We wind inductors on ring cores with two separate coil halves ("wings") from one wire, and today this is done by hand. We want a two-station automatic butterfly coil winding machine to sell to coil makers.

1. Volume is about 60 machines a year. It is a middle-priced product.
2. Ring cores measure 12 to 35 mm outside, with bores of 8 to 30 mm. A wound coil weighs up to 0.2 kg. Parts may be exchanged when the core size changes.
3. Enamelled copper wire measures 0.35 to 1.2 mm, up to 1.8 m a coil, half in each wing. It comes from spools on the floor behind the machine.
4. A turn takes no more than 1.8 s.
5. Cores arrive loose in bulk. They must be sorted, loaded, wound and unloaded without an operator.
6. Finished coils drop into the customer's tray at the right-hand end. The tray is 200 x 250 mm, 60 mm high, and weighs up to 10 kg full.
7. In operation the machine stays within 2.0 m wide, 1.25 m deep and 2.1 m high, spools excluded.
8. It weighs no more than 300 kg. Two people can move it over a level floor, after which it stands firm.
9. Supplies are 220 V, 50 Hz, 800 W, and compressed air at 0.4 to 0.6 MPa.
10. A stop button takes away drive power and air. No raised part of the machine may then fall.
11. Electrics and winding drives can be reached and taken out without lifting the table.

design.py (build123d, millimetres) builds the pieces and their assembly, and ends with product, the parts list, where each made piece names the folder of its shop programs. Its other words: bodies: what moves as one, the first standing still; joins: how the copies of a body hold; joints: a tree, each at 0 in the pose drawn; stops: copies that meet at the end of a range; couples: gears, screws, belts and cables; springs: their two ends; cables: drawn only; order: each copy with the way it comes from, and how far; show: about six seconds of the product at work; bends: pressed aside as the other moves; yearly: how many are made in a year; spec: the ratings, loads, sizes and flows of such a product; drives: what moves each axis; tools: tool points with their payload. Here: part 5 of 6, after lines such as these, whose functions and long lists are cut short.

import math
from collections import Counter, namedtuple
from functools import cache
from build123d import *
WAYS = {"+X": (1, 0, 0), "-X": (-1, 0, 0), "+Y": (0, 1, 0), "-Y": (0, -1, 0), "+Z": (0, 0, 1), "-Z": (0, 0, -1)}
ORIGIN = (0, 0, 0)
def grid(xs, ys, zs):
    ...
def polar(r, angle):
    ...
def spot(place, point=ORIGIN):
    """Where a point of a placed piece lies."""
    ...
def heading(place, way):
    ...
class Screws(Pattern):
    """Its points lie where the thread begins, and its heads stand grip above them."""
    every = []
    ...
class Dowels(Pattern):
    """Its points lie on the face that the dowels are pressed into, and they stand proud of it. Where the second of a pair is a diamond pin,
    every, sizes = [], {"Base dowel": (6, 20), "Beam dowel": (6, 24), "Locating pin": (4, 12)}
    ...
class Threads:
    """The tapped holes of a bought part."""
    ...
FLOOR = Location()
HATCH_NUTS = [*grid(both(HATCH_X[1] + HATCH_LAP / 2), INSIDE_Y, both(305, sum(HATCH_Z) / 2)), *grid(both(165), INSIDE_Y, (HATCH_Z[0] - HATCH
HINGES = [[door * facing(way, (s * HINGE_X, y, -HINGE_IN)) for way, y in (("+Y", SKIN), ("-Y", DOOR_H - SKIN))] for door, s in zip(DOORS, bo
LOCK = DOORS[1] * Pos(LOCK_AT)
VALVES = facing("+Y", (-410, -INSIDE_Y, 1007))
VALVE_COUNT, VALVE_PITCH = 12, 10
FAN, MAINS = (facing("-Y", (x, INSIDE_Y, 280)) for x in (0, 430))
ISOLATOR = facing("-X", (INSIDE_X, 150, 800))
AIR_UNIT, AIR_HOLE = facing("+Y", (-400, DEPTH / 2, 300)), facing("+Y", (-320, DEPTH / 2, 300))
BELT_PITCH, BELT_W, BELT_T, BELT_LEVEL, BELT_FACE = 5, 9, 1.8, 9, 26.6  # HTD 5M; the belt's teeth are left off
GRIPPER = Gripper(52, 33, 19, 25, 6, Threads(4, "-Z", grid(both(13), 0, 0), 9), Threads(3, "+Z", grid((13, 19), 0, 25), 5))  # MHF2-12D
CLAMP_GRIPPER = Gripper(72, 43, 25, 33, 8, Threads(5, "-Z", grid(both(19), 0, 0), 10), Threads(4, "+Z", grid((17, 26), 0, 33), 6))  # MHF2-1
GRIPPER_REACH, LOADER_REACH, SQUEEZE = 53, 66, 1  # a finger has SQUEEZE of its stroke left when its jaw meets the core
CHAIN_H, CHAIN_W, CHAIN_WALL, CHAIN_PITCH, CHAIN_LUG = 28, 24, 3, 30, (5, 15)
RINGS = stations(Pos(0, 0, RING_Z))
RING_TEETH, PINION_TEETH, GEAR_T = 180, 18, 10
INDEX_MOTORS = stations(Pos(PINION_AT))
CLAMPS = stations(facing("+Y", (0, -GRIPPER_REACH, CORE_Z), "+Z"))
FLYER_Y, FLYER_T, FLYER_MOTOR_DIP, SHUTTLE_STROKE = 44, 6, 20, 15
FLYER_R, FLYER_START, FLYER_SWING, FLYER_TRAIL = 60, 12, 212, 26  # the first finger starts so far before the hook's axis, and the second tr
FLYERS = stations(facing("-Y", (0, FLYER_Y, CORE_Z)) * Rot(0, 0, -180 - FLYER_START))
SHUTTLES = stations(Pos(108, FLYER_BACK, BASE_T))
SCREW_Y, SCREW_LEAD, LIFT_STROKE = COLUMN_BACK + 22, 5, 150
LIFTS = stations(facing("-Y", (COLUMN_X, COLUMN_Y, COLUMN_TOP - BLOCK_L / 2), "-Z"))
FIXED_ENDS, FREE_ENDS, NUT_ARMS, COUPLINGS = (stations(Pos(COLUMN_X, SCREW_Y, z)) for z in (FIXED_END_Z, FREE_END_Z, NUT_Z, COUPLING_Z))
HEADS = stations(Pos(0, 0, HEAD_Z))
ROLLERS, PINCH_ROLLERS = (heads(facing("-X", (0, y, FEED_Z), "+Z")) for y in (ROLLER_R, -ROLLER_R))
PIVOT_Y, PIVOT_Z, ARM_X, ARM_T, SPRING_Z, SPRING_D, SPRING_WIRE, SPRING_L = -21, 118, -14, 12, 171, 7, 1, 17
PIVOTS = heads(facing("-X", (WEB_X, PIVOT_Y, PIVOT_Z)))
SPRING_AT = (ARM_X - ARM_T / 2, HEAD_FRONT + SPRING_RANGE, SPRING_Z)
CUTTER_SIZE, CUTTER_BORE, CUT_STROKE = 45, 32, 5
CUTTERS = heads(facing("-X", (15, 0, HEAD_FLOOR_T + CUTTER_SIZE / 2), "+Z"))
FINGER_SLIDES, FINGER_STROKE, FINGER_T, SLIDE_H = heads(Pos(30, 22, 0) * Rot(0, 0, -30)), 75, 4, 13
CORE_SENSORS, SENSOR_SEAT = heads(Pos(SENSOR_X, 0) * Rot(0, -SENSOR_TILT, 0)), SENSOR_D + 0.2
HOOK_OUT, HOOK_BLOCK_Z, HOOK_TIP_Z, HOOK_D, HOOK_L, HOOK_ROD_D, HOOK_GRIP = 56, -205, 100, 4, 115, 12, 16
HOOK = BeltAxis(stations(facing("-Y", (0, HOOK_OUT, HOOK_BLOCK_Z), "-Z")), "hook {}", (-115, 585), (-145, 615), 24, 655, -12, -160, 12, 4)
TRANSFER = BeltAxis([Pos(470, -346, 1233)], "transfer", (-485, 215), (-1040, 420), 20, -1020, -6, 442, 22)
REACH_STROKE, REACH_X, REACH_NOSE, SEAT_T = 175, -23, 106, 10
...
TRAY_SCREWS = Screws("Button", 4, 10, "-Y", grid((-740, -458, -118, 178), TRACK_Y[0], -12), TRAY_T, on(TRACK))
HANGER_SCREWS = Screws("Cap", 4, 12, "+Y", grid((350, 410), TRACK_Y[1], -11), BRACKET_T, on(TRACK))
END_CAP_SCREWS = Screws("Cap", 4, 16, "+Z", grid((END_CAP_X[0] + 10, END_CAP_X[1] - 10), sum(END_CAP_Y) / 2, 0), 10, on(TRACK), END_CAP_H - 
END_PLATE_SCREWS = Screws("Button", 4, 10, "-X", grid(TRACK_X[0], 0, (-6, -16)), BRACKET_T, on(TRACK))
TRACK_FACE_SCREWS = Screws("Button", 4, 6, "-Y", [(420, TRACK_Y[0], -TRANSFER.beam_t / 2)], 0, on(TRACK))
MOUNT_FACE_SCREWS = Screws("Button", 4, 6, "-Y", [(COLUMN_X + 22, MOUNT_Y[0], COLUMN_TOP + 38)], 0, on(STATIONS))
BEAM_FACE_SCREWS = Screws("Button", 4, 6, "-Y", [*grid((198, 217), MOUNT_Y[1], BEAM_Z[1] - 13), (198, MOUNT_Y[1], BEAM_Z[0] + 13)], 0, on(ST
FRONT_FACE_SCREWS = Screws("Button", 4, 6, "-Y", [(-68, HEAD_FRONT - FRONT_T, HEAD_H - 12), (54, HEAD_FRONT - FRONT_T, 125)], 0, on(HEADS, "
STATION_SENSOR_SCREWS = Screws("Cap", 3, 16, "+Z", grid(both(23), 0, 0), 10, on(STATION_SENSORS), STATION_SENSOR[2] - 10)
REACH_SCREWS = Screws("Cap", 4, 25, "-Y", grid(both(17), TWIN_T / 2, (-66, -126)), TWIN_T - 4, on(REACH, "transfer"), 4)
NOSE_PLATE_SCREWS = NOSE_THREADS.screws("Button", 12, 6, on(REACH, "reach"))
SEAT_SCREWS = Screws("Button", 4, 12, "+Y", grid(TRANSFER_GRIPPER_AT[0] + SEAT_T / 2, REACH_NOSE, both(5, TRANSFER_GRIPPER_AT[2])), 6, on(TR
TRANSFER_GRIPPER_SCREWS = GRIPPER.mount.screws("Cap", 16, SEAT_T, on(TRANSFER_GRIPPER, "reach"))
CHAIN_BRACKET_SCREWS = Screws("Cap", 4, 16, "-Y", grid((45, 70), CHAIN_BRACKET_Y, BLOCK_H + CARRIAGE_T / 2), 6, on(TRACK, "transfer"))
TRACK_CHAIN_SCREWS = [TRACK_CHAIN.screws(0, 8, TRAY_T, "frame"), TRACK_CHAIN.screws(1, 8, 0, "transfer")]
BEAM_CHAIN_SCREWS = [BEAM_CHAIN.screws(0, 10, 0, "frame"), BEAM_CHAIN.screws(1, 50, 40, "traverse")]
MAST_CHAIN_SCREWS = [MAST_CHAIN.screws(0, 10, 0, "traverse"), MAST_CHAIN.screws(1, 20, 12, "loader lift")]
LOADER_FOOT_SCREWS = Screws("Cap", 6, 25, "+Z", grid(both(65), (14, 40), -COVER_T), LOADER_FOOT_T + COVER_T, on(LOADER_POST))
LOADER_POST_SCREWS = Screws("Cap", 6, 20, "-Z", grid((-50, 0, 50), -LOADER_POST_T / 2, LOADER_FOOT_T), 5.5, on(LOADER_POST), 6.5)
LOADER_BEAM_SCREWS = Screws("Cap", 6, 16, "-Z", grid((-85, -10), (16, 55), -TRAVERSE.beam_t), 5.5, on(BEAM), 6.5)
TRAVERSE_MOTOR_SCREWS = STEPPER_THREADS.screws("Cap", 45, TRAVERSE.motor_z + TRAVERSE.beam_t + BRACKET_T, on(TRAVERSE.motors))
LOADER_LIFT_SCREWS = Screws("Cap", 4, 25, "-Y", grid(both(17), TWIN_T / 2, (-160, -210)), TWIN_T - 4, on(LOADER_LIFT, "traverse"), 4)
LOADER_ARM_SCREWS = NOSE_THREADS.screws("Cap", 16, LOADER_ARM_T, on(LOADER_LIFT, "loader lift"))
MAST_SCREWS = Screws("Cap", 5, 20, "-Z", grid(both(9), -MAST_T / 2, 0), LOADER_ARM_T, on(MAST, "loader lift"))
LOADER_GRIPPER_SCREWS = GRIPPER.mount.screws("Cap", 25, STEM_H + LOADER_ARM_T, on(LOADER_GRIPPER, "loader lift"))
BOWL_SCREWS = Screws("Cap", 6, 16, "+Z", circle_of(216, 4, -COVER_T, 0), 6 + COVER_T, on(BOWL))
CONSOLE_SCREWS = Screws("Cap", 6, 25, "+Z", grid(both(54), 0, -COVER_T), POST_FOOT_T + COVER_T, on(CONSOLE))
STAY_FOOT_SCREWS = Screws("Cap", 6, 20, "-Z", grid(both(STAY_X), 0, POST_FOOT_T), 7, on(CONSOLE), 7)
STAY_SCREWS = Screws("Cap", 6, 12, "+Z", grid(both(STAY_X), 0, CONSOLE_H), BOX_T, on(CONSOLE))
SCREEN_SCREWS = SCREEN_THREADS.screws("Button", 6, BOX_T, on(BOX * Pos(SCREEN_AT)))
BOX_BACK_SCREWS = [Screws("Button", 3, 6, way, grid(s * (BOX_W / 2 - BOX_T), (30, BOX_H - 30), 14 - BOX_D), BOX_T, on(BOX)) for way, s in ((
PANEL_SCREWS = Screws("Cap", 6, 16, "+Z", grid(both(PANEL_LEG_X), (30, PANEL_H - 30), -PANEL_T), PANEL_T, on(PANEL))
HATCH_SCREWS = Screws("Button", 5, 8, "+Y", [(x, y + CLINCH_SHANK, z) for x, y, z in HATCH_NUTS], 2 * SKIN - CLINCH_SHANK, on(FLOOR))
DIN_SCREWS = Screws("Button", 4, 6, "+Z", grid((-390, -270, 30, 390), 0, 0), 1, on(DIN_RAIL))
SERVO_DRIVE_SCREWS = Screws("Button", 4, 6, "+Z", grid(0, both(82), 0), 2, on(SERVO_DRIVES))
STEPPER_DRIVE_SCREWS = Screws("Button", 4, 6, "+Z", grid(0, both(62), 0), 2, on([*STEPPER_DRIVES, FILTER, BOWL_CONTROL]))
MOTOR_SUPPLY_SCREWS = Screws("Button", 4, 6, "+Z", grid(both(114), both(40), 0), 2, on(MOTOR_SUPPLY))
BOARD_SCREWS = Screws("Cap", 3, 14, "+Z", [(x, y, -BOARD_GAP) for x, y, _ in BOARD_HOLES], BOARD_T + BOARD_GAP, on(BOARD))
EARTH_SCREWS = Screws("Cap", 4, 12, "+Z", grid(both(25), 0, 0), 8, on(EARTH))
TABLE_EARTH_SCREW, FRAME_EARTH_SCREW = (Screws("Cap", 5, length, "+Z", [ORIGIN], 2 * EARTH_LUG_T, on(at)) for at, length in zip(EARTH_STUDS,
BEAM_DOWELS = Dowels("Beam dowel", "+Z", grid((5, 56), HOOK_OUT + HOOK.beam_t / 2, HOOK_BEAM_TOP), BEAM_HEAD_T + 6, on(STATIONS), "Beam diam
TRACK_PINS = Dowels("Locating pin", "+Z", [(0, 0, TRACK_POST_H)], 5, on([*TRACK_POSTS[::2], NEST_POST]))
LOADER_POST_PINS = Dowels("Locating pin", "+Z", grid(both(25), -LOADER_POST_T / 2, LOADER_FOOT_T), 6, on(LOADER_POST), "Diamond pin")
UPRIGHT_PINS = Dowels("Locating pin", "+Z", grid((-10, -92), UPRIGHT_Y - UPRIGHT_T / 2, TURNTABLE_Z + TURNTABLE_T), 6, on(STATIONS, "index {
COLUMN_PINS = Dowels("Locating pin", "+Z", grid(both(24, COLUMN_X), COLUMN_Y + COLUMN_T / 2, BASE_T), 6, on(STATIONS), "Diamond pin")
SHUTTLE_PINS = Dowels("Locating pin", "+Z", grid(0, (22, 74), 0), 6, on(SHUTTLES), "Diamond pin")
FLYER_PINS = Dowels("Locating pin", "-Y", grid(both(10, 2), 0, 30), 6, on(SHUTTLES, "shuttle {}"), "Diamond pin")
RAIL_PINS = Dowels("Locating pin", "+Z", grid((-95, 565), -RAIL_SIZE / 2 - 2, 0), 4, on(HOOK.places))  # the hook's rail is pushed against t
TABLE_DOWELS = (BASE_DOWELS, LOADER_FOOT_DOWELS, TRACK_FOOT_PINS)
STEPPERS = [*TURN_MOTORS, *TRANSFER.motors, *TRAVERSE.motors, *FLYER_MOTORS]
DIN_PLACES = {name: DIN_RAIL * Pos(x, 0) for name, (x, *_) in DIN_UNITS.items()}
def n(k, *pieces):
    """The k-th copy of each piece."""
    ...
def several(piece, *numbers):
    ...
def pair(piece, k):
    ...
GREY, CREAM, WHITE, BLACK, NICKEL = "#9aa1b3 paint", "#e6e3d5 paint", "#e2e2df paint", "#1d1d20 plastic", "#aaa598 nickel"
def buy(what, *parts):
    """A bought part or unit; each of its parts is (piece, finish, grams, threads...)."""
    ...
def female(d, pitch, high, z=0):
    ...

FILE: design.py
buy("closed-loop stepper drive 48 V, 5 A peak", ("Stepper drive", "#1d1d20 paint", 260))
buy("mains filter 250 V 10 A", ("Mains filter", "zinc steel", 300))
buy("bowl feeder controller 220 V 1.5 A", ("Bowl controller", "aluminium", 430))
buy("power supply 220 V to 48 V 7.3 A", ("Motor supply", "aluminium", 760))
buy("earth bar, brass, 8 ways", ("Earth bar", "brass", 50))
buy("serrated lock washer DIN 6798 A5", ("Serrated washer", "zinc steel", 0.3))
buy("earthing weld stud M5 x 10, flange 13", ("Weld stud", "steel", 2.3, Threads(5, "+Z", [(0, 0, 10)], 8).listed(True)))
buy("ring lug M5, crimped, 2.5 mm2", ("Earth lug", "brass", 2))
buy("valve island, twelve 5/2 solenoid valves 24 V 1 W, with flow controls", ("Valve island", "aluminium", 900, VALVE_THREADS.listed()))
buy("fan 120, 24 V 4 W", ("Fan", BLACK, 250, FAN_THREADS.listed()))
buy("main switch, two poles, 250 V 20 A", ("Isolator", "#3b3e44 plastic", 130, ISOLATOR_THREADS.listed()))
buy("handle for the main switch", ("Isolator handle", "#b00f22 plastic", 20, HANDLE_THREAD.listed()))
buy("cable gland M16 x 1.5 for 9 mm", ("Mains gland", BLACK, 8, Threads(16, "+Z", [ORIGIN], 8, 1.5).listed(True)))
buy("gland nut M16 x 1.5", ("Gland nut", BLACK, 2, female(16, 1.5, 4)))
buy("filter regulator G1/4 with gauge, pressure switch and 24 V dump valve", ("Air unit", "aluminium", 520, AIR_THREADS.listed()))

DOOR_EARTHS = [[f"Weld stud-{k}", *n(k + 2, "Serrated washer", "Earth lug"), f"Stud nut-{k}"] for k in (1, 2, 3)]
bodies = {"frame": [], "left door": [*n(1, "Left door", "Door tongue"), *pair("Clinch nut", 1), *DOOR_EARTHS[0]],
          "right door": [*n(1, "Right door", "Lock body", "Lock nut"), *pair("Clinch nut", 2), *DOOR_EARTHS[1]], "lock": n(1, "Lock barrel", "Lock cam")}
joints, stops, couples, drives, springs, joins = [], [], [], [], [], []


def joint(name, kind, carrier, copies_, place, way, span=None, **more):
    """A joint, and the body of the same name that it moves."""
    bodies.setdefault(name, copies_)
    joints.append({"name": name, "type": kind, "on": carrier, "moves": name, "at": spot(place), "axis": heading(place, way)} | ({"range": list(span)} if span else {}) | more)


def ends(name, span, low, high):
    stops.extend({"joint": name, "at": at, "between": between} for at, between in zip(span, (low, high or low)))


def drive(name, by, rated, peak, speed, brake=False):
    drives.append({"joint": name, "by": by, "rated": rated, "peak": peak, "speed": speed, "brake": brake})


def cylinder(name, carrier, copies_, place, way, span, by, newtons, speed, **more):
    """An air axis; its force is that at 0.4 and at 0.6 MPa."""
    joint(name, "slide", carrier, [by[1], *copies_], place, way, span, **more)
    ends(name, span, by, None)
    drive(name, by, newtons, round(1.5 * newtons), speed)


def join(kind, first, *others):
    joins.extend([first, other, kind] for other in others)


def gripper(name, carrier, case, fingers, jaws, places, stroke, newtons, core=None):
    """Two fingers that move together; they shut on their stops, or on a core."""
    for hand, finger, jaw, (at, _) in zip("ab", fingers, jaws, places):
        joint(f"{name} {hand}", "slide", carrier, [finger, jaw], at, "+X", (0, stroke))
        ends(f"{name} {hand}", (0, stroke), [jaw, core] if core else [case, finger], [case, finger])
    drive(f"{name} a", [case, fingers[0]], newtons, round(1.5 * newtons), 50)
    couples.append({"follows": f"{name} b", "drive": f"{name} a", "ratio": 1, "between": fingers[::-1], "unit": True})


def spindle(name, k, j, motor, carrier, copies_, place, span, speed, **more):
    """The j-th belt-driven spindle, at station k."""
    rotor = f"{name} rotor {k}"
    joint(f"{name} {k}", "hinge", carrier, [*n(j, "Spindle", "Spindle pulley", "Spindle washer", "Inner spacer"), *pair("Spindle bearing inner", j), *copies_], place, "+Z", span, **more)
    joint(rotor, "hinge", carrier, [f"Stepper shaft-{motor}", f"Motor pulley-{j}"], STEPPERS[motor - 1], "+Z")
    couples.append({"follows": rotor, "drive": f"{name} {k}", "between": n(j, "Motor pulley", "Spindle pulley"), "belt": f"Spindle belt-{j}"})
    drive(f"{name} {k}", n(motor, "Stepper", "Stepper shaft"), 1.6, 2.2, speed, name == "flyer")
    join("press", f"Spindle block-{j}", *pair("Spindle bearing outer", j))
    join("press", f"Spindle-{j}", *pair("Spindle bearing inner", j))


def belt_axis(axis, site, k, name, rotor, copies_, motor, pulley, idler, belt, newtons, speed, brake=False, **more):
    """k counts the four belt axes; the joint is positive along the rail's x."""
    rail_block, idler_name = f"Rail block-{k + 2}", f"{name} idler"
    joint(name, "slide", "frame", [rail_block, *n(k, "Belt clamp", "Clamp plate", "Home flag"), *copies_], axis.places[site], "+X", axis.travel, **more)
    ends(name, axis.travel, *([rail_block, buffer] for buffer in pair("Buffer", k + 1)))
    joint(rotor, "hinge", "frame", [motor[1], pulley], axis.places[site] * Pos(axis.motor_x, axis.y, BELT_LEVEL), "+Z")
    joint(idler_name, "hinge", "frame", [idler], axis.idlers[site] * Pos(0, 0, BELT_LEVEL), "+Z")
    couples.append({"follows": rotor, "drive": name, "ratio": 360 / (axis.count * BELT_PITCH), "between": [pulley, f"Belt clamp-{k}"], "belt": belt})
    couples.append({"follows": idler_name, "drive": rotor, "between": [idler, pulley], "belt": belt})
    drive(name, motor, *newtons, speed, brake)


joint("left door", "hinge", "frame", [], HINGES[0][0], "-Z", (0, 95), holds_by="hand", after={"lock": 90, "right door": 90})
joint("right door", "hinge", "frame", [], HINGES[1][0], "+Z", (0, 95), holds_by="hand", after={"lock": 90})
joint("lock", "hinge", "right door", [], LOCK, "+Z", holds_by=n(1, "Lock body", "Lock barrel"))  # it turns a quarter, between stops inside it
belt_axis(TRANSFER, 0, 3, "transfer", "transfer rotor", n(1, "Transfer carriage", "Chain bracket", "Reach cylinder", "Track chain loop"), n(3, "Stepper", "Stepper shaft"), "Stepper pulley-1", "Stepper idler-1", "Transfer belt-1", (55, 75), 500)
cylinder("reach", "transfer", n(1, "Nose plate", "Gripper seat", "Gripper"), REACH, "+Z", (0, REACH_STROKE), n(1, "Reach cylinder", "Reach rods"), 120, 400)
gripper("transfer grip", "reach", "Gripper-1", pair("Gripper finger", 1), pair("Transfer jaw", 1), JAWS[:2], GRIPPER.stroke, 38)
belt_axis(TRAVERSE, 0, 4, "traverse", "traverse rotor", [*n(1, "Loader carriage", "Lift cylinder", "Check valve", "Beam chain run", "Mast chain run"), *pair("Long chain spacer", 1)], n(4, "Stepper", "Stepper shaft"), "Stepper pulley-2", "Stepper idler-2", "Traverse belt-1", (55, 75), 400,
          after={"loader lift": LOADER_STROKE})
cylinder("loader lift", "traverse", [*n(1, "Loader arm", "Chain mast", "Gripper stem", "Mast chain loop"), "Gripper-2", *pair("Short chain spacer", 1)], LOADER_LIFT, "-Z", (0, LOADER_STROKE), n(1, "Lift cylinder", "Lift rods"), 120, 200)
gripper("loader grip", "loader lift", "Gripper-2", pair("Gripper finger", 2), pair("Loader jaw", 1), JAWS[2:], GRIPPER.stroke, 38)

for i, k in enumerate((1, 2)):
    index, turnover, shuttle, head, arm = (f"{name} {k}" for name in ("index", "turnover", "shuttle", "head", "pinch arm"))
    joint(index, "hinge", "frame", [*n(k, "Roller ring outer", "Ring gear", "Turntable", "Upright", "Motor housing", "Housing plate", "Housing plug", "Stepper", "Spindle block", "Bearing spacer", "Spindle belt", "Switch spacer"),
                                    *pair("Spindle bearing outer", k), f"Home switch-{k + 8}"], RINGS[i], "+Z", (-90, 90), after={"transfer": TRANSFER.travel[1]})
    joint(f"index rotor {k}", "hinge", "frame", n(k, "Index servo shaft", "Pinion"), INDEX_MOTORS[i], "+Z")
    couples.append({"follows": f"index rotor {k}", "drive": index, "ratio": -RING_TEETH / PINION_TEETH, "between": n(k, "Pinion", "Ring gear")})
    drive(index, n(k, "Index servo", "Index servo shaft"), 11, 34, 180)
    spindle("turnover", k, k, k, index, n(k, "Clamp gripper", "Ring core"), CLAMPS[i], (0, 180), 360)
    # an empty clamp shuts further, by SQUEEZE, than its range with the core in it
    gripper(f"clamp {k}", turnover, f"Clamp gripper-{k}", pair("Clamp finger", k), pair("Clamp jaw", k), CLAMP_JAWS[2 * i:], CLAMP_GRIPPER.stroke - SQUEEZE, 72, f"Ring core-{k}")
    cylinder(shuttle, "frame", [*n(k, "Flyer upright", "Flyer brake"), f"Stepper-{k + 4}", *n(k + 2, "Spindle block", "Bearing spacer", "Spindle belt", "Switch spacer"), *pair("Spindle bearing outer", k + 2), f"Home switch-{k + 10}"],
             SHUTTLES[i], "-Y", (0, SHUTTLE_STROKE), n(k, "Shuttle slide", "Shuttle table"), 160, 150)
    spindle("flyer", k, k + 2, k + 4, shuttle, [f"Flyer arm-{k}", *pair("Flyer finger", k)], FLYERS[i], (0, FLYER_SWING), 900, after={f"hook {k}": HOOK_TIP_Z})
    belt_axis(HOOK, i, k, f"hook {k}", f"hook rotor {k}", n(k, "Hook carriage", "Hook rod", "Hook"), n(k, "Hook servo", "Hook servo shaft"), *n(k, "Hook pulley", "Hook idler", "Hook belt"), (65, 190), 2000, True)
    joint(head, "slide", "frame", [*n(k, "Rail block", "Ball nut", "Nut arm", "Head plate", "Head floor", "Feed angle", "Inlet plate", "Front plate", "Feed motor", "Pivot post", "Pivot washer", "Pinch spring", "Nozzle block",
                                      "Nozzle holder", "Nozzle", "Cutter cylinder", "Finger slide", "Core sensor", "Guide arm", "Straightener", "Entry plate", "Entry pulley"),
                                   ("Short tube bracket-1", "Long tube bracket-1")[i]], LIFTS[i], "+X", (0, LIFT_STROKE))
    ends(head, (0, LIFT_STROKE), n(k, "Rail block", "Motor mount"), n(k, "Rail block", "Buffer"))
    joint(f"lift screw {k}", "hinge", "frame", n(k, "Lift servo shaft", "Coupling", "Ball screw", "Fixed support sleeve", "Floating support sleeve"), FIXED_ENDS[i], "+Z")
    couples.append({"follows": f"lift screw {k}", "drive": head, "ratio": 360 / SCREW_LEAD, "between": n(k, "Ball screw", "Ball nut"), "unit": True})
    drive(head, n(k, "Lift servo", "Lift servo shaft"), 700, 2100, 250, True)
    joint(f"feed {k}", "hinge", head, n(k, "Feed motor shaft", "Feed roller", "Feed gear"), ROLLERS[i], "+Z")
    drive(f"feed {k}", n(k, "Feed motor", "Feed motor shaft"), 1, 1.4, 1900)
    joint(arm, "hinge", head, [f"Pinch arm-{k}", *pair("Pinch bearing outer", k)], PIVOTS[i], "-Z", (0, 3.2))
    ends(arm, (0, 3.2), several("Feed roller", k, k + 2), n(k, "Pinch arm", "Front plate"))
    springs.append({"copy": f"Pinch spring-{k}", "from": [head, spot(HEADS[i], SPRING_AT)], "to": [arm, spot(HEADS[i] * Pos(0, SPRING_L), SPRING_AT)]})
    joint(f"pinch roller {k}", "hinge", arm, [f"Pinch shaft-{k}", *n(k + 2, "Feed roller", "Feed gear"), *pair("Pinch bearing inner", k)], PINCH_ROLLERS[i], "+Z")
    couples.append({"follows": f"pinch roller {k}", "drive": f"feed {k}", "ratio": -1, "between": several("Feed gear", k + 2, k)})
    cylinder(f"cutter {k}", head, [f"Blade-{k}"], CUTTERS[i], "+Z", (0, CUT_STROKE), n(k, "Cutter cylinder", "Cutter rod"), 320, 100)
    cylinder(f"finger {k}", head, [f"Wire finger-{k}", f"Wire eyelet-{k + 2}"], FINGER_SLIDES[i], "-X", (0, FINGER_STROKE), n(k, "Finger slide", "Finger table"), 31, 200)
    for j in (2 * k - 1, 2 * k):
        join("press", f"Pinch arm-{k}", f"Pinch bearing outer-{j}")
        join("press", f"Pinch shaft-{k}", f"Pinch bearing inner-{j}")
        join("press", ("Left door-1", "Right door-1")[i], f"Clinch nut-{j}")  # the sheet flows into the nut's groove
        join("glue", *n(j, "Feed roller", "Feed gear"))  # retaining compound
    for pins, piece in ((BEAM_DOWELS, "Hook beam"), (RAIL_PINS, "Hook beam"), (UPRIGHT_PINS, "Turntable"), (COLUMN_PINS, "Station base"), (SHUTTLE_PINS, "Station base"), (FLYER_PINS, "Shuttle table")):
        join("press", f"{piece}-{k}", *pins.names[i])
    join("press", f"Ball screw-{k}", *n(k, "Fixed support sleeve", "Floating support sleeve"))  # push fits, held by a lock nut above and a circlip below
    join("clamp", f"Coupling-{k}", *n(k, "Ball screw", "Lift servo shaft"))
    join("press", *n(k, "Motor housing", "Housing plug"))  # its ribs are left off
    join("glue", *n(k, "Pay-off arm", "Wire eyelet"))
    join("glue", f"Wire finger-{k}", f"Wire eyelet-{k + 2}")
    join("glue", *n(k, "Hook guide", "Tail brush"))
    join("glue", *n(k, "Wire chute", "Tail tube"))  # solvent cement
    join("press", *n(k, "Tail tube", "Tube plug"))  # its ribs are left off
    # MIG welds of the frame's lower (1) and upper (2) ring
    for rail in pair("Side rail", k):
        join("weld", rail, *n(k, "Door rail", "Rear rail", "Cross rail"))
    join("weld", f"Door rail-{k}", *several("Leg", 1, 2, 3, 4), "Mullion-1", "Front skin-1")
    join("weld", f"Rear rail-{k}", *pair("Leg", 3), "Rear skin-1")
    join("weld", f"Cross rail-{k}", *pair("Panel leg", 1))
    join("weld", f"Leg-{k + 6}", *several("Side rail", k, k + 2), *n(1, "Front skin", "Rear skin"))  # both skins are stitched to the leg behind their seam
    join("weld", f"Side rail-{k}", "Floor-1", *pair("Foot plate", k))
    join("weld", f"Side rail-{k + 2}", *several("Table lug", *range(3 * k - 2, 3 * k + 1)))
joins += [[*n(k, "Foot plate", "Weld nut"), "weld"] for k in range(1, 5)]
join("weld", "Table cover-1", *pair("Table band", 1))  # TIG, polished over
join("weld", *n(1, "Shelf", "Shelf band"))
join("weld", *n(1, "Left door", "Door tongue", "Weld stud"))
join("weld", "Right door-1", "Weld stud-2")
join("weld", "Rear hatch-1", "Weld stud-3")
HATCH_CLINCH_NUTS = several("Clinch nut", *range(5, 5 + len(HATCH_NUTS)))
join("press", "Rear skin-1", *HATCH_CLINCH_NUTS)
join("press", "Table plate-1", *(name for pins in TABLE_DOWELS for site in pins.names for name in site))
join("press", "Loader foot-1", *LOADER_POST_PINS.names[0])
joins += [[f"Track post-{k}", pin, "press"] for k, (pin,) in zip((1, 3, 4), TRACK_PINS.names)]
join("crimp", "Cross rail-1", *several("Rivet nut", 1, 2, 3, 4))
join("crimp", "Panel leg-2", *pair("Rivet nut", 3))
join("crimp", "Panel leg-1", *pair("Rivet nut", 4))
join("press", "Table plate-1", *several("Grommet", *range(1, len(GROMMETS) + 1)))  # drawn as squeezed
join("snap", "Rear skin-1", "Sheet grommet-1")
join("snap", "Operator box-1", "Sheet grommet-2")
join("snap", "DIN rail-1", *n(1, *DIN_UNITS), "Contactor-2")
join("rests", "Core track-1", "Ring core-3")
for s in (*Screws.every, *Dowels.every):
    for (_, body), names in zip(s.sites, s.names):
        if body != "frame":
            bodies[body] += names


# ---------------------------------------------------------------- order of assembly
def start(*names):
    return {"put": list(names)}


def put(way, travel, *names):
    return {"put": list(names), "from": WAYS[way], "travel": travel}


def lay(*names, how="wound"):
    # a belt is laid over its wheels with the motor slid in, or with idler and clamp plate slackened, and a chain is bent into place
    return {"put": list(names), "in_place": how}


def fit(screws_, *sites, via=()):
    """Drives the screws of these sites, counted from 0; of all, if none is named. Via is their further way, where they are shut in."""
    sites = sites or range(len(screws_.sites))
    names, way, travel = [name for k in sites for name in screws_.names[k]], heading(screws_.seats[sites[0]][0], "+Z"), screws_.length + screws_.sunk + 12
    return {"put": names, "path": [[v * travel for v in way], *via]} if via else {"put": names, "from": way, "travel": travel}


def pin(dowels_, *sites, travel=30):
    sites = sites or range(len(dowels_.sites))
    return {"put": [name for k in sites for name in dowels_.names[k]], "from": heading(dowels_.seats[sites[0]][0], "+Z"), "travel": travel}


def built(name, steps, way=None, travel=0, path=None):
    """A group that is built aside, then put in."""
    return [{"group": name, "steps": steps}, {"put": [f"@{name}"], "path": path} if path else put(way, travel, f"@{name}")]


def earth_steps(k, screw, *way):
    return [{"put": [name], "path": list(way)} for name in (*n(k, "Serrated washer", "Earth lug"), *screw.names[0])]


def gripper_steps(k, jaw, way):
    return [start(f"Gripper-{k}", *pair("Gripper finger", k)), put(way, 50, *pair(jaw, 1)), fit(JAW_SCREWS, 2 * k - 2, 2 * k - 1)]


def axis_steps(axis, site, k, rail, idler, out, back):
    """Rail, stops, switch and idler on a beam whose face looks out."""
    return [put(out, 50, rail, f"Rail block-{k + 2}"), fit(axis.rail_screws, site), put(out, 40, *pair("Buffer", k + 1), f"Home switch-{k + 2}"), fit(axis.buffer_screws, 2 * site, 2 * site + 1), fit(axis.switch_screws, site),
            put(back, 30, f"Tension plate-{k}"), fit(axis.tension_screws, site), put(out, 40, idler, f"Idler hub-{k}"), fit(axis.idler_screws, site)]


def motor_steps(motor, pulley, way, site):
    return [start(*motor), put(way, 45, pulley), fit(PULLEY_SCREWS[pulley.rpartition("-")[0]], site)]


def clamp_steps(axis, site, k):
    sides = (("Belt clamp", "-Z"), ("Clamp plate", "-Y"), ("Home flag", "+Y"))
    clamp, plate, flag = ({"put": [f"{piece}-{k}"], "from": heading(axis.places[site], way), "travel": 60} for piece, way in sides)
    return [clamp, fit(axis.clamp_screws, site), plate, flag, fit(axis.belt_screws, site)]


def hook_steps(k):
    i = k - 1
    carriage = [start(f"Hook carriage-{k}"), put("-Y", 20, f"Hook rod-{k}"), fit(HOOK_ROD_SCREWS, i), put("+Z", 30, f"Hook-{k}"), fit(HOOK_SCREWS, i), *clamp_steps(HOOK, i, k)]
    chute = [start(f"Tail tube-{k}"), put("-Z", 20, f"Tube plug-{k}"), put("-Y", 110, f"Wire chute-{k}")]
    return [start(f"Hook beam-{k}"), pin(RAIL_PINS, i), pin(BEAM_DOWELS, i), put("+Z", 30, f"Beam head-{k}"), fit(HOOK_BEAM_SCREWS, i), *axis_steps(HOOK, i, k, *n(k, "Hook rail", "Hook idler"), "-Y", "+Y"),
            *built(f"hook motor {k}", motor_steps(n(k, "Hook servo", "Hook servo shaft"), f"Hook pulley-{k}", "-Y", i), "+Y", 50), fit(HOOK_MOTOR_SCREWS, i),
            *built(f"hook carriage {k}", carriage, "-Y", 50), fit(HOOK.block_screws, i), lay(f"Hook belt-{k}"), *built(f"chute {k}", chute, path=[[0, 0, -230], [0, -110, 0]]), fit(CHUTE_SCREWS, i)]


def spindle_steps(j, motor, tool, ahead, behind, *brake):
    """Switch, motor, bearings, the spindle with its tool, and the belt on the j-th upright."""
    i, bearings = j - 1, [n(b, "Spindle bearing inner", "Spindle bearing outer") for b in (2 * j, 2 * j - 1)]
    return [put(ahead, 30, f"Switch spacer-{j}"), put(ahead, 30, f"Home switch-{j + 8}"), fit(SPINDLE_SWITCH_SCREWS, i),
            *built(f"spindle motor {j}", motor_steps([*n(motor, "Stepper", "Stepper shaft"), *brake], f"Motor pulley-{j}", ahead, i), behind, 50), fit(SPINDLE_MOTOR_SCREWS, i),
            *built(f"spindle block {j}", [start(f"Spindle block-{j}"), put(ahead, 40, *bearings[0]), put(ahead, 40, *n(j, "Bearing spacer", "Inner spacer")), put(ahead, 20, *bearings[1])], behind, 70), fit(SPINDLE_BLOCK_SCREWS, i),
            *built(f"spindle {j}", [*tool, put(behind, 20, f"Spindle-{j}"), fit(FLANGE_SCREWS, i), put(behind, 70, f"Spindle pulley-{j}"), fit(PULLEY_SCREWS["Spindle pulley"], i)], ahead, 70),
            put(behind, 50, f"Spindle washer-{j}"), fit(SPINDLE_SCREWS, i), lay(f"Spindle belt-{j}")]


def turnover_steps(k):
    i = k - 1
    clamp = [start(f"Clamp gripper-{k}", *pair("Clamp finger", k)), put("+Y", 40, *pair("Clamp jaw", k)), fit(CLAMP_JAW_SCREWS, 2 * i, 2 * i + 1)]
    return [start(f"Upright-{k}"), *spindle_steps(k, k, clamp, "+Y", "-Y"), put("-Y", 80, f"Motor housing-{k}"), put("-Y", 40, f"Housing plate-{k}"), fit(HOUSING_SCREWS, i), put("+Z", 20, f"Housing plug-{k}"),
            *built(f"turntable {k}", [start(f"Turntable-{k}"), pin(UPRIGHT_PINS, i)], "-Z", 30), fit(UPRIGHT_SCREWS, i), fit(FLAG_SCREWS, i), put("-Z", 30, f"Ring gear-{k}"), fit(GEAR_SCREWS, i)]


def flyer_steps(k):
    arm = [start(f"Flyer arm-{k}"), put("-Y", 20, *pair("Flyer finger", k)), *(fit(s, k - 1) for s in FLYER_FINGER_SCREWS)]
    return [start(f"Flyer upright-{k}"), *spindle_steps(k + 2, k + 4, arm, "-Y", "+Y", f"Flyer brake-{k}"),
            *built(f"shuttle {k}", [start(*n(k, "Shuttle slide", "Shuttle table")), pin(FLYER_PINS, k - 1)], "+Y", 90), fit(FLYER_FOOT_SCREWS, k - 1)]


def core_step(k):
    """The clamp opens to take the core."""
    aside = {name: [0, 0, way * (CLAMP_GRIPPER.stroke - SQUEEZE)] for j, way in ((2 * k - 1, 1), (2 * k, -1)) for name in (*n(j, "Clamp finger", "Clamp jaw"), *CLAMP_JAW_SCREWS.names[j - 1])}
    return {"put": [f"Ring core-{k}"], "path": [[0, 9, 0], [0, 0, 120]], "aside": aside}


def column_steps(k):
    i = k - 1
    screw = [start(*n(k, "Ball screw", "Ball nut")), put("+Z", 140, f"Nut arm-{k}"), fit(NUT_SCREWS, i), put("+Z", 70, *n(k, "Fixed support", "Fixed support sleeve")),
             put("-Z", 30, *n(k, "Floating support", "Floating support sleeve")), put("+Z", 30, f"Coupling-{k}")]
    return [start(f"Column-{k}"), put("-Y", 50, *n(k, "Lift rail", "Rail block")), fit(LIFT_RAIL_SCREWS, i), put("-Y", 40, f"Buffer-{k}"), fit(LIFT_BUFFER_SCREWS, i),
            *built(f"lift screw {k}", screw, "+Y", 100), fit(FIXED_END_SCREWS, i), fit(FREE_END_SCREWS, i), put("+Z", 60, f"Motor mount-{k}"), fit(MOUNT_SCREWS, i), fit(MOUNT_FACE_SCREWS, i),
            *built(f"rib {k}", [start(f"Column rib-{k}"), put("+X", 30, f"Home switch-{k}"), fit(LIFT_SWITCH_SCREWS, i)], "-X", 30), fit(RIB_SCREWS, i), fit(RIB_TOP_SCREWS, i),
            put("+Z", 50, *n(k, "Lift servo", "Lift servo shaft")), fit(LIFT_MOTOR_SCREWS, i)]


def head_steps(k):
    i = k - 1
    roller = lambda j: built(f"roller {j}", [start(f"Feed roller-{j}"), put("-X", 25, f"Feed gear-{j}")], "-X" if j == k else "+X", 45)
    pinch = [start(f"Pinch arm-{k}"), *(put("+X", 25, *n(j, "Pinch bearing inner", "Pinch bearing outer")) for j in (2 * k, 2 * k - 1)), put("-X", 55, f"Pinch shaft-{k}"), *roller(k + 2), fit(ROLLER_SCREWS, i + 2),
             put("+X", 50, f"Pivot post-{k}"), put("-X", 20, f"Pivot washer-{k}"), fit(PIVOT_END_SCREWS, i)]
    feed = [start(f"Feed angle-{k}"), put("+X", 60, *n(k, "Feed motor", "Feed motor shaft")), fit(FEED_MOTOR_SCREWS, i), *roller(k), fit(ROLLER_SCREWS, i),
            put("-X", 60, *n(k, "Straightener", "Nozzle block")), fit(STRAIGHTENER_SCREWS, i), fit(NOZZLE_BLOCK_SCREWS, i),
            *built(f"nozzle {k}", [start(f"Nozzle holder-{k}"), put("+Z", 70, f"Nozzle-{k}"), fit(HOLDER_SCREWS, i)], "-Z", 80), fit(NOZZLE_SCREWS, i), *built(f"pinch arm {k}", pinch, "-Y", 60), fit(PIVOT_SCREWS, i),
            put("+Z", 20, f"Inlet plate-{k}"), fit(INLET_SCREWS, i)]
    finger = [start(f"Wire finger-{k}"), put("+Z", 20, f"Wire eyelet-{k + 2}"), put("+Z", 20, *n(k, "Finger slide", "Finger table")), fit(FINGER_SCREWS, i)]
    floor = [start(f"Head floor-{k}"), *built(f"finger {k}", finger, "-Z", 30), fit(SLIDE_SCREWS, i),
             *built(f"cutter {k}", [start(*n(k, "Cutter cylinder", "Cutter rod")), put("-X", 30, f"Blade-{k}"), fit(BLADE_SCREWS, i)], "+Z", 30), fit(CUTTER_SCREWS, i),
             {"put": [f"Core sensor-{k}"], "from": heading(CORE_SENSORS[i], "+Z"), "travel": 60}, fit(SENSOR_SCREWS, i)]
    wing = [start(f"Entry plate-{k}"), put("+X", 40, f"Entry pulley-{k}"), fit(ENTRY_PULLEY_SCREWS, i), put("-Y", 40, f"Guide arm-{k}"), fit(ENTRY_SCREWS, i)]
    return [put("-Y", 200, f"Head plate-{k}"), fit(HEAD_SCREWS, i), fit(NUT_ARM_SCREWS, i), put("-Y", 200, ("Short tube bracket-1", "Long tube bracket-1")[i]), fit(TUBE_BRACKET_SCREWS, i),
            *built(f"wire feed {k}", feed, "-Y", 220), fit(ANGLE_SCREWS, i), put("-Y", 140, f"Pinch spring-{k}"), put("-Y", 130, f"Front plate-{k}"), fit(FRONT_SCREWS, i), fit(SPRING_SCREWS, i), fit(FRONT_FACE_SCREWS, i),
            *built(f"guide arm {k}", wing, "-X", 80), fit(WING_SCREWS, i), *built(f"head floor {k}", floor, path=[[0, 0, -60], [0, -240, 0]]), fit(HEAD_FLOOR_SCREWS, i)]


def station_steps(k):
    i = k - 1
    index_motor = [start(*n(k, "Index servo", "Index servo shaft")), put("+Z", 35, f"Pinion-{k}"), fit(PINION_SCREWS, i)]
    return [start(f"Station base-{k}"), pin(COLUMN_PINS, i), pin(SHUTTLE_PINS, i), put("+Z", 75, f"Hook guide-{k}"), put("+Z", 20, f"Tail brush-{k}"), put("+Z", 50, *n(k, "Roller ring inner", "Roller ring outer")), fit(INNER_SCREWS, i),
            *built(f"index motor {k}", index_motor, "-Z", 50), fit(INDEX_MOTOR_SCREWS, i), put("+Z", 30, f"Home switch-{k + 6}", f"Pinion guard-{k}"), fit(INDEX_SWITCH_SCREWS, i), fit(PINION_GUARD_SCREWS, i),
            *built(f"turnover unit {k}", turnover_steps(k), "+Z", 70), fit(OUTER_SCREWS, i), *built(f"flyer {k}", flyer_steps(k), "+Z", 220), fit(SHUTTLE_SCREWS, i),
            *built(f"column {k}", column_steps(k), "+Z", 230), fit(COLUMN_SCREWS, i), fit(RIB_FOOT_SCREWS, i), *head_steps(k)]


OUT_OF_CABINET, OUT_OF_HATCH = [0, 0, 1000], [0, 500, 0]
frame_steps = [start("Cross rail-1"), put("+Z", 30, *several("Rivet nut", 1, 2, 3, 4)), put("-X", 50, "Side rail-1"), put("+X", 50, "Side rail-2"), put("-Y", 50, "Door rail-1"), put("+Y", 50, "Rear rail-1"),
               put("-Z", 30, *several("Foot plate", 1, 2, 3, 4)), put("+Z", 50, *several("Weld nut", 1, 2, 3, 4)), put("+Z", 30, "Floor-1"),
               put("+Z", 30, *several("Leg", *range(1, 9)), *pair("Panel leg", 1), "Mullion-1"), put("+Y", 400, *several("Rivet nut", 5, 6, 7, 8)),
               *built("top ring", [start("Cross rail-2"), put("-X", 50, "Side rail-3"), put("+X", 50, "Side rail-4"), put("-Y", 50, "Door rail-2"), put("+Y", 50, "Rear rail-2"), put("+Z", 30, *several("Table lug", *range(1, 7)))], "+Z", 50),
               put("-Y", 420, "Front skin-1"), *built("rear skin", [start("Rear skin-1"), put("-Y", 400, *HATCH_CLINCH_NUTS)], "+Y", 420), *earth_steps(2, FRAME_EARTH_SCREW, [0, 80, 0], OUT_OF_CABINET)]
for k in range(1, 5):
    frame_steps += [put("-Z", 60, *n(k, "Caster fork", "Caster wheel")), fit(CASTER_SCREWS, k - 1), *built(f"foot {k}", [start(*n(k, "Levelling foot", "Foot pad")), put("+Z", 60, f"Foot nut-{k}")], "-Z", 160)]
panel_steps = [start("Electric panel-1"), put("+Y", 30, "DIN rail-1"), fit(DIN_SCREWS), put("+Y", 40, *n(1, *DIN_UNITS), "Contactor-2"),
               put("+Y", 140, *several("Servo drive", *range(1, 7)), *several("Stepper drive", *range(1, 9)), *n(1, "Mains filter", "Motor supply", "Earth bar"), *several("Board spacer", 1, 2, 3, 4)),
               fit(SERVO_DRIVE_SCREWS), fit(STEPPER_DRIVE_SCREWS, *range(9)), put("-Y", 100, "Bowl controller-1"), fit(STEPPER_DRIVE_SCREWS, 9), fit(MOTOR_SUPPLY_SCREWS), fit(EARTH_SCREWS), put("+Y", 140, "Brake board-1"), fit(BOARD_SCREWS)]
console_steps = [start("Operator box-1"), put("+Z", 20, "Sheet grommet-2"), put("-Y", 50, *n(1, "Touch panel", "Screen")), fit(SCREEN_SCREWS), put("-Y", 50, *n(1, "Stop button", "Start button", "Reset button")), put("+Y", 90, *several("Button nut", 1, 2, 3)),
                 put("-Z", 30, "Post foot-3"), put("+Y", 40, *pair("Box nut", 1)), fit(BOX_SCREWS), put("-Z", 30, *pair("Console stay", 1)), fit(STAY_SCREWS), put("-Z", 240, "Console post-1"), fit(POST_SCREWS, 2),
                 put("-Z", 30, "Console foot-1"), fit(STAY_FOOT_SCREWS), fit(POST_SCREWS, 3), put("+Y", 40, "Box back-1"), *map(fit, BOX_BACK_SCREWS)]

loader_arm_steps = [*gripper_steps(2, "Loader jaw", "-Z"), put("+Z", 30, "Gripper stem-1"), put("+Z", 30, "Loader arm-1"), fit(LOADER_GRIPPER_SCREWS), put("+Z", 30, "Chain mast-1"), fit(MAST_SCREWS)]
loader_steps = [start("Loader beam-1"), *axis_steps(TRAVERSE, 0, 4, "Traverse rail-1", "Stepper idler-2", "+Y", "-Y"), put("-Y", 30, "Motor plate-1"), put("+Y", 60, *several("Motor spacer", 1, 2, 3, 4)),
                *built("traverse motor", motor_steps(n(4, "Stepper", "Stepper shaft"), "Stepper pulley-2", "-Y", 1), "+Y", 60), fit(TRAVERSE_MOTOR_SCREWS),
                *built("loader carriage", [start("Loader carriage-1"), *clamp_steps(TRAVERSE, 0, 4)], "+Y", 110), fit(TRAVERSE.block_screws), lay("Traverse belt-1"),
                *built("lift cylinder", [start(*n(1, "Lift cylinder", "Lift rods")), put("+X", 20, "Check valve-1")], "+Y", 80), fit(LOADER_LIFT_SCREWS), *built("loader arm", loader_arm_steps, "+Y", 100), fit(LOADER_ARM_SCREWS),
                put("-Y", 80, *pair("Short chain spacer", 1)), lay(*n(1, "Mast chain loop", "Mast chain run"), how="threaded"), *map(fit, MAST_CHAIN_SCREWS), put("-Y", 80, *pair("Long chain spacer", 1)), lay(*n(1, "Beam chain loop", "Beam chain run"), how="threaded"), *map(fit, BEAM_CHAIN_SCREWS),
                *built("loader post", [start("Loader foot-1"), pin(LOADER_POST_PINS), put("+Z", 30, "Loader post-1"), fit(LOADER_POST_SCREWS)], "-Y", 100), fit(LOADER_BEAM_SCREWS)]
nose_steps = [*gripper_steps(1, "Transfer jaw", "-X"), put("+X", 30, "Gripper seat-1"), fit(TRANSFER_GRIPPER_SCREWS), put("+Y", 30, "Nose plate-1"), fit(SEAT_SCREWS)]
track_steps = [start("Track-1"), *axis_steps(TRANSFER, 0, 3, "Transfer rail-1", "Stepper idler-1", "+Z", "-Z"),
               *built("transfer motor", motor_steps(n(3, "Stepper", "Stepper shaft"), "Stepper pulley-1", "+Z", 0), "-Z", 60), fit(TRANSFER_MOTOR_SCREWS),
               put("-Y", 50, "Chain tray-1"), fit(TRAY_SCREWS), put("+Y", 30, "Bin hanger-1"), fit(HANGER_SCREWS), put("+Z", 50, *pair("Station sensor", 1)), fit(STATION_SENSOR_SCREWS),
               put("+Z", 30, "End cap-1"), fit(END_CAP_SCREWS), put("-X", 30, "End plate-1"), fit(END_PLATE_SCREWS), fit(TRACK_FACE_SCREWS)]
carriage_steps = [*built("transfer carriage", [start("Transfer carriage-1"), *clamp_steps(TRANSFER, 0, 3), put("-Y", 40, "Chain bracket-1"), fit(CHAIN_BRACKET_SCREWS)], "+Z", 700),
                  fit(TRANSFER.block_screws), lay("Transfer belt-1"), *built("reach", [*nose_steps, put("-Y", 60, *n(1, "Reach cylinder", "Reach rods")), fit(NOSE_PLATE_SCREWS)], "+Z", 700), fit(REACH_SCREWS),
                  lay(*n(1, "Track chain loop", "Track chain run"), how="threaded"), put("+Y", 90, *pair("Tray nut", 1)), *map(fit, TRACK_CHAIN_SCREWS)]
door_steps = [put("-Y", 40, "Door catch-1"), fit(CATCH_SCREW), put("-Y", 40, *pair("Hinge washer", 1)), {"put": pair("Hinge spacer", 1), "path": [[0, 0, -10], [0, -40, 0]]},
              *built("left door", [start("Left door-1"), put("+Z", 20, "Clinch nut-1"), put("-Z", 20, "Clinch nut-2"), put("+Y", 20, "Door tongue-1"), *(put("+Y", 30, name) for name in DOOR_EARTHS[0])], "-Y", 150),
              *built("right door", [start("Right door-1"), put("+Z", 20, "Clinch nut-3"), put("-Z", 20, "Clinch nut-4"), put("-Y", 50, *n(1, "Lock body", "Lock barrel")), put("+Y", 40, "Lock nut-1"),
                                    *(put("+Y", 30, name) for name in DOOR_EARTHS[1])], "-Y", 150),
              *(fit(HINGE_SCREWS, k, via=[[0, 70, 0], OUT_OF_CABINET]) for k in range(4)), {"put": ["Lock cam-1"], "path": [[0, 60, 0], OUT_OF_CABINET]}, fit(CAM_SCREW, via=[[0, 40, 0], OUT_OF_CABINET])]
order = [*frame_steps,
         {"put": ["Valve island-1"], "path": [[0, 80, 0], [0, 0, 200]]}, fit(VALVE_SCREWS), {"put": ["Fan-1"], "path": [[0, -150, 0], OUT_OF_CABINET]}, fit(FAN_SCREWS),
         {"put": ["Isolator-1"], "path": [[-100, 0, 0], OUT_OF_CABINET]}, fit(ISOLATOR_SCREWS), put("+X", 40, "Isolator handle-1"), fit(HANDLE_SCREW), put("+Y", 40, *n(1, "Mains gland", "Air unit", "Sheet grommet")), fit(AIR_SCREWS),
         {"put": ["Gland nut-1"], "path": [[0, -150, 0], OUT_OF_CABINET]},
         {"put": pair("Hook brace", 1), "path": [[0, 0, 60], [0, -100, 0], OUT_OF_CABINET]}, fit(BRACE_FOOT_SCREWS, via=[[0, 50, 0], OUT_OF_CABINET]),
         *(step for k in (1, 2) for step in built(f"hook drive {k}", hook_steps(k), path=[[0, -170, 0], OUT_OF_CABINET])), fit(BRACE_SCREWS, via=[[0, 150, 0], OUT_OF_CABINET]), *door_steps,
         *built("table plate", [start("Table plate-1"), *earth_steps(1, TABLE_EARTH_SCREW, [0, 0, -30])], "+Z", 140), fit(TABLE_SCREWS), fit(BEAM_HEAD_SCREWS, via=[[0, 0, -60], OUT_OF_HATCH]),
         *built("electric panel", panel_steps, path=[OUT_OF_HATCH]), fit(PANEL_SCREWS, via=[OUT_OF_HATCH]),
         *built("rear hatch", [start("Rear hatch-1"), *(put("-Y", 30, name) for name in DOOR_EARTHS[2])], "+Y", 100), fit(HATCH_SCREWS), *(pin(dowels_, travel=140) for dowels_ in TABLE_DOWELS),
         *built("table cover", [start("Table cover-1"), put("-Y", 400, "Table band-1"), put("+Y", 400, "Table band-2")], "+Z", 160), put("+Z", 140, *several("Grommet", *range(1, len(GROMMETS) + 1))),
         *built("shelf", [start("Shelf-1"), put("-Z", 40, "Shelf band-1")], "+Z", 160), fit(SHELF_SCREWS),
         put("+Z", 140, "Guard-1", *pair("Pay-off arm", 1), *pair("Post foot", 1), *several("Track post", 1, 2, 3, 4), "Bowl feeder-1"),
         fit(GUARD_SCREWS, 0), fit(PAYOFF_SCREWS), fit(POST_FOOT_SCREWS), fit(TRACK_FOOT_SCREWS), fit(BOWL_SCREWS, via=[[0, 0, 200]]), put("+Z", 200, *pair("Wire eyelet", 1)),
         put("-Y", 100, "Track gusset-1"), fit(GUSSET_SCREWS), pin(TRACK_PINS, travel=120),
         *built("core track", [start("Core track-1"), put("-Z", 30, "Core sensor-3"), fit(NEST_SENSOR_SCREW)], "+Z", 160), fit(TRACK_SCREWS, 3), put("+Z", 120, "Ring core-3"),
         *(step for k in (1, 2) for step in built(f"station {k}", station_steps(k), "+Z", 850)), fit(BASE_SCREWS), put("+Z", 750, "Centre post-1"), fit(POST_SCREWS, 0),
         put("+Z", 750, "Divider-1"), fit(GUARD_SCREWS, 1),
         *built("crossbeam", [start("Crossbeam-1"), put("-Z", 50, "Post cap-1"), fit(POST_CAP_SCREWS), put("+X", 400, "Cable clip-1"), fit(CLIP_SCREWS), fit(BEAM_FACE_SCREWS)], path=[[0, 0, 20], [0, 200, 0]]), fit(CROSSBEAM_SCREWS), fit(POST_SCREWS, 4),
         put("+Z", 750, "Lamp post-1"), fit(POST_SCREWS, 1), put("+Z", 480, *n(1, "Lamp base", "Green lamp", "Red lamp")), fit(LAMP_SCREW),
         *built("track", track_steps, path=[[0, 0, 8], [0, -200, 0]]), fit(TRACK_SCREWS, 0, 1, 2), *carriage_steps,
         *built("loader", loader_steps, "+Z", 750), fit(LOADER_FOOT_SCREWS), *built("console", console_steps, path=[[0, 0, 5], [-300, 0, 0]]), fit(CONSOLE_SCREWS, via=[[0, 19, 0], [-250, 0, 0]]),
         core_step(1), core_step(2)]


# ---------------------------------------------------------------- leads and air tubes; fittings, ties and most of the reed switches' leads are left off
def path(body, place, *points):
    return [(body, Vector(spot(place, p))) for p in points]


def fixed(*points):
    return path("frame", FLOOR, *points)


def headings(way):
    """At each point a lead heads from the point before to the next."""
    points = [p for _, p in way]
    return [(b - a).normalized() for a, b in zip([points[0], *points], [*points[1:], points[-1]])]


def lanes(way, count, radius):
    """Ways side by side round a way, for the strands of a bundle."""
    strands, across = [[] for _ in range(count)], Vector(1, 2, 3)
    for (body, p), along in zip(way, headings(way)):
        across = (across - along * across.dot(along)).normalized()
        for k, strand in enumerate(strands):
            a, b = polar(radius, k * 360 / count)
            strand.append((body, p + across * a + along.cross(across) * b))
    return strands


def cable(kind, *stretches):
    way = sum(stretches, [])
    cables.append({"d": kind[0], "finish": kind[1], "through": [[body, [round(v, 1) for v in p], [round(v, 2) for v in along]] for (body, p), along in zip(way, headings(way))]})


def plug(place, x, y, z):
    """A lead's start on a unit of the panel, straight out of its terminal."""
    return path("frame", place, (x, y, z), (x, y, z + 25), (x, y, max(z + 50, 170)))


def din(name, k, row=1, shift=0):
    """The k-th terminal of a unit on the rail, in its upper (1) or lower (-1) row."""
    _, w, h, d = DIN_UNITS[name]
    return plug(DIN_PLACES[name], shift + 10 * k - 5 * (w // 10 - 1), 0.4 * h * row, 0.7 * d - 3)


def servo_drive(k, y):
    return plug(SERVO_DRIVES[k], 0, y, SERVO_DRIVE[2] + 10)


def stepper_drive(k, y):
    return plug(STEPPER_DRIVES[k], 0, y, STEPPER_DRIVE[2] + 10)


def valve(k, port):
    return path("frame", VALVES, *grid(VALVE_PITCH * (k + 0.5 - VALVE_COUNT / 2), 16 * port - 8, (52, 80)))


def over_panel(x):
    """From the electrics over the panel's top edge, toward the front."""
    return fixed((x, 215, 990), (x, 110, 1040), (x, 24, 1043))


def through(grommet):
    return path("frame", grommet, (0, 0, -70), (0, 0, -16), (0, 0, 8))


def along(chain, first, second):
    """The way through an energy chain, from its fixed end."""
    (start_run, s), (end_run, _) = chain.runs
    r, z = chain.radius, CHAIN_WALL + CHAIN_W / 2
    return (path(first, chain.place, (-start_run - 8, s * r, z), (20 - start_run, s * r, z))
            + path(first if chain.straight else second, chain.place, (-25, s * r, z), *((*polar(r, s * a), z) for a in (90, 45, 0, -45, -90)), (-25, -s * r, z))
            + path(second, chain.place, (20 - end_run, -s * r, z), (-end_run - 8, -s * r, z)))


def link(kind, a, b):
    """A wire between two units of the panel."""
    middle = (a[-1][1] + b[-1][1]) / 2 + Vector(0, 15, 0)
    cable(kind, a, [("frame", middle)], b[::-1])


CORD, POWER, MOTOR, ENCODER, SIGNAL = (8.5, "black rubber"), (6, "black rubber"), (5, "#85858b plastic"), (4, "black rubber"), (4, "#85858b plastic")
EARTH_WIRE, PALE_LEAD, AIR_SUPPLY, LINER = (3.5, "#7fa818 plastic"), (4, "#dcdcdc plastic"), (8, "#c9c5cf plastic"), (4, "white plastic")
AIR = ((4, "#e8642c plastic"), (4, "#c9c5cf plastic"))
FRONT_LANE, LEFT_LANE = fixed((-330, -215, 985)), fixed((-330, -215, 960), (-290, -80, 1020)) + over_panel(-270)[::-1]

# Supply rails:
#   220 V, 10 A: cord (3 x 1.5 mm2) > main switch > breaker C10 > filter; the earth core ends on the earth bar, with straps to table plate, frame, both doors and the hatch.
#   220 V switched, 9 A: filter > two contactors in series > six servo drives, the 48 V supply and the bowl controller.
#   48 V, 7.3 A: motor supply > eight stepper drives.
#   24 V, 5 A: logic supply > terminal strip > PLC, safety relay, brake board, touch panel, fan, valves, sensors and lamp.
#   Air, 0.4 to 0.6 MPa: filter regulator with dump valve > valve island.
# Drivers, inputs and their cables:
#   Hook, lift and index servos (2.8, 1.6 and 1.1 A; 8.4 A peak at most): servo drives 1 to 3 and 4 to 6; a power lead (4 x 0.75 mm2) and an encoder lead each.
#   Brakes of the hook and lift servos and of the flyer steppers (24 V, 0.3 A): channels 1 to 6 of the brake board, which the PLC switches and the safety relay feeds; a lead each.
#   Transfer, traverse, turnover, flyer (3 A) and feed (1.7 A) steppers: stepper drives 1 to 8; one lead each for coils (0.5 mm2) and encoder.
#   Twelve home switches, three core sensors, two station sensors and the cylinders' reed switches: PLC inputs; three-core leads of 0.25 mm2.
#   Start and reset buttons, touch panel and tower lamp: PLC inputs, port and outputs; leads through the two posts.
#   Stop button: both channels of the safety relay, which drops the contactors, the brakes' feed and the dump valve.
#   Twelve valves: PLC outputs through one multicore lead; two 4 mm tubes to each cylinder. Fan: terminal strip.
# Slack: a turning unit's leads lie in a free loop of 340 between the table's grommet and a tie on the upright, which swings at most 310 away; its air tubes arch over it.
#   A head's bundle is drawn at its longest and bows behind the column as the head sinks. The reach's loop of 250 is tied at the cylinder's front and has to span 190.
cables = []
earth, earth_stud = (lambda x: plug(EARTH, x, 0, 8)), (lambda k, body="frame": path(body, EARTH_STUDS[k], (45, 0, 40), (30, 0, 6), (17, 0, 4)))
mains_filter, motor_supply = (lambda y: plug(FILTER, 0, y, 55)), (lambda x: plug(MOTOR_SUPPLY, x, 40, 50))
brake_board = lambda x, row: plug(BOARD, x, TERMINAL_Y * row, BOARD_T + 10)
cable(CORD, path("frame", MAINS, (0, -90, -110), (0, -25, -80), (0, 0, -35), (0, 0, 12), (-10, 0, 70)), fixed((470, 250, 360), (490, 200, 620)), path("frame", ISOLATOR, (0, 50, 105), (15, 8, 82), (15, 0, 55)))
link(POWER, plug(ISOLATOR, -15, 15, 55), din("Breaker", 0, -1))
link(EARTH_WIRE, plug(ISOLATOR, 15, 20, 55), earth(0))
link(POWER, din("Breaker", 2), mains_filter(30))
link(POWER, mains_filter(-10), din("Logic supply", 0, -1))
link(POWER, mains_filter(-30), din("Contactor", 0))
link(POWER, din("Contactor", 3, -1), din("Contactor", 0, 1, CONTACTOR_PITCH))
link(POWER, din("Contactor", 3, -1, CONTACTOR_PITCH), servo_drive(5, 45))
link(POWER, din("Contactor", 2, -1, CONTACTOR_PITCH), motor_supply(90))
link(POWER, motor_supply(-90), stepper_drive(7, 30))
for k in range(5):
    link(POWER, servo_drive(k + 1, 45), servo_drive(k, 45))
    link(ENCODER, servo_drive(k + 1, 20), servo_drive(k, 20))
for k in range(7):
    link(MOTOR, stepper_drive(k + 1, 30), stepper_drive(k, 30))
    link(ENCODER, stepper_drive(k + 1, 10), stepper_drive(k, 10))
link(ENCODER, din("PLC", 17, -1), servo_drive(0, 20))
link(ENCODER, servo_drive(5, 20), stepper_drive(7, 10))
link(MOTOR, din("Logic supply", 0), din("Terminal strip", 11))
link(MOTOR, din("Terminal strip", 10), din("PLC", 0))
link(ENCODER, din("Terminal strip", 9), din("Safety relay", 0))
for shift in (0, CONTACTOR_PITCH):
    link(SIGNAL, din("Safety relay", 1), din("Contactor", 1, 1, shift))
link(ENCODER, din("Safety relay", 0, -1), brake_board(FEED_X, 1))
link(ENCODER, din("PLC", 5, -1), brake_board(INPUT_X, 1))
link(ENCODER, din("Terminal strip", 11, -1), plug(FAN, 54, 40, 38))
cable(EARTH_WIRE, earth(-12), fixed((455, 245, 700)), earth_stud(0))
cable(EARTH_WIRE, earth(12), fixed((412, 200, 300), (420, 24, 220), (420, -160, 190), (380, -225, 185), (120, -270, 185)), earth_stud(1))
cable(EARTH_WIRE, earth(6), fixed((406, 200, 300), (414, 24, 220), (414, -150, 190), (380, -215, 185), (100, -220, 185), (-200, -220, 190), (-265, -280, 250)), earth_stud(2, "left door"))
cable(EARTH_WIRE, earth(-6), fixed((418, 200, 300), (426, 24, 220), (426, -190, 185), (385, -275, 240)), earth_stud(3, "right door"))
cable(EARTH_WIRE, earth(18), fixed((370, 250, 330), (380, 300, 340)), earth_stud(4))
cable(MOTOR, din("PLC", 1), LEFT_LANE[::-1], path("frame", VALVES, (66, 0, 90), (66, 0, 55), (66, 0, 22)))
air_in, dump_lead = lanes(path("frame", AIR_HOLE, (-15, -20, 40), (0, 0, 14), (0, 0, -14), (0, -5, -130)), 2, 3.2)
cable(AIR_SUPPLY, path("frame", AIR_UNIT, (40, 20, 34), (62, 20, 40)), air_in[1:], fixed((-490, 170, 400), (-509, 24, 600), (-495, -220, 950)), path("frame", VALVES, (-66, 0, 70), (-66, 0, 22)))
cable(SIGNAL, path("frame", AIR_UNIT, (32, -15, 26), (50, -15, 32)), dump_lead, fixed((-130, 260, 640)), din("Safety relay", 1, -1)[::-1])

HEAD_LOOPS = ([(45, 42, 194), (69, 44, 172), (74, 44, 120), (87, 30, 84), (108, 5, 61), (119, -15, 30), (106, -26, 4)],
              [(41, 35, 199), (96, 43, 185), (138, 43, 169), (168, 35, 120), (181, 15, 75), (179, -10, 26), (152, -26, -2), (106, -26, -3)])
SENSOR_LOOPS = ([(-22, 42, 135), (-32, 25, 113), (-53, 15, 104), (-55, 5, 80)], [(-20, 42, 140), (-36, 25, 121), (-72, 12, 112), (-68, 0, 92)])
TURN_LOOPS = ([(-160, -75, 150), (-176, -85, 185), (-172, -85, 212), (-148, -75, 228)], [(-232, -75, 150), (-220, -72, 176), (-185, -66, 177), (-150, -58, 178)])
SERVICE_LOOP = [(-225, -130, 58), (-200, -182, 50), (-150, -188, 48), (-105, -155, 58), (-100, -115, 70), (-114, -98, 88)]
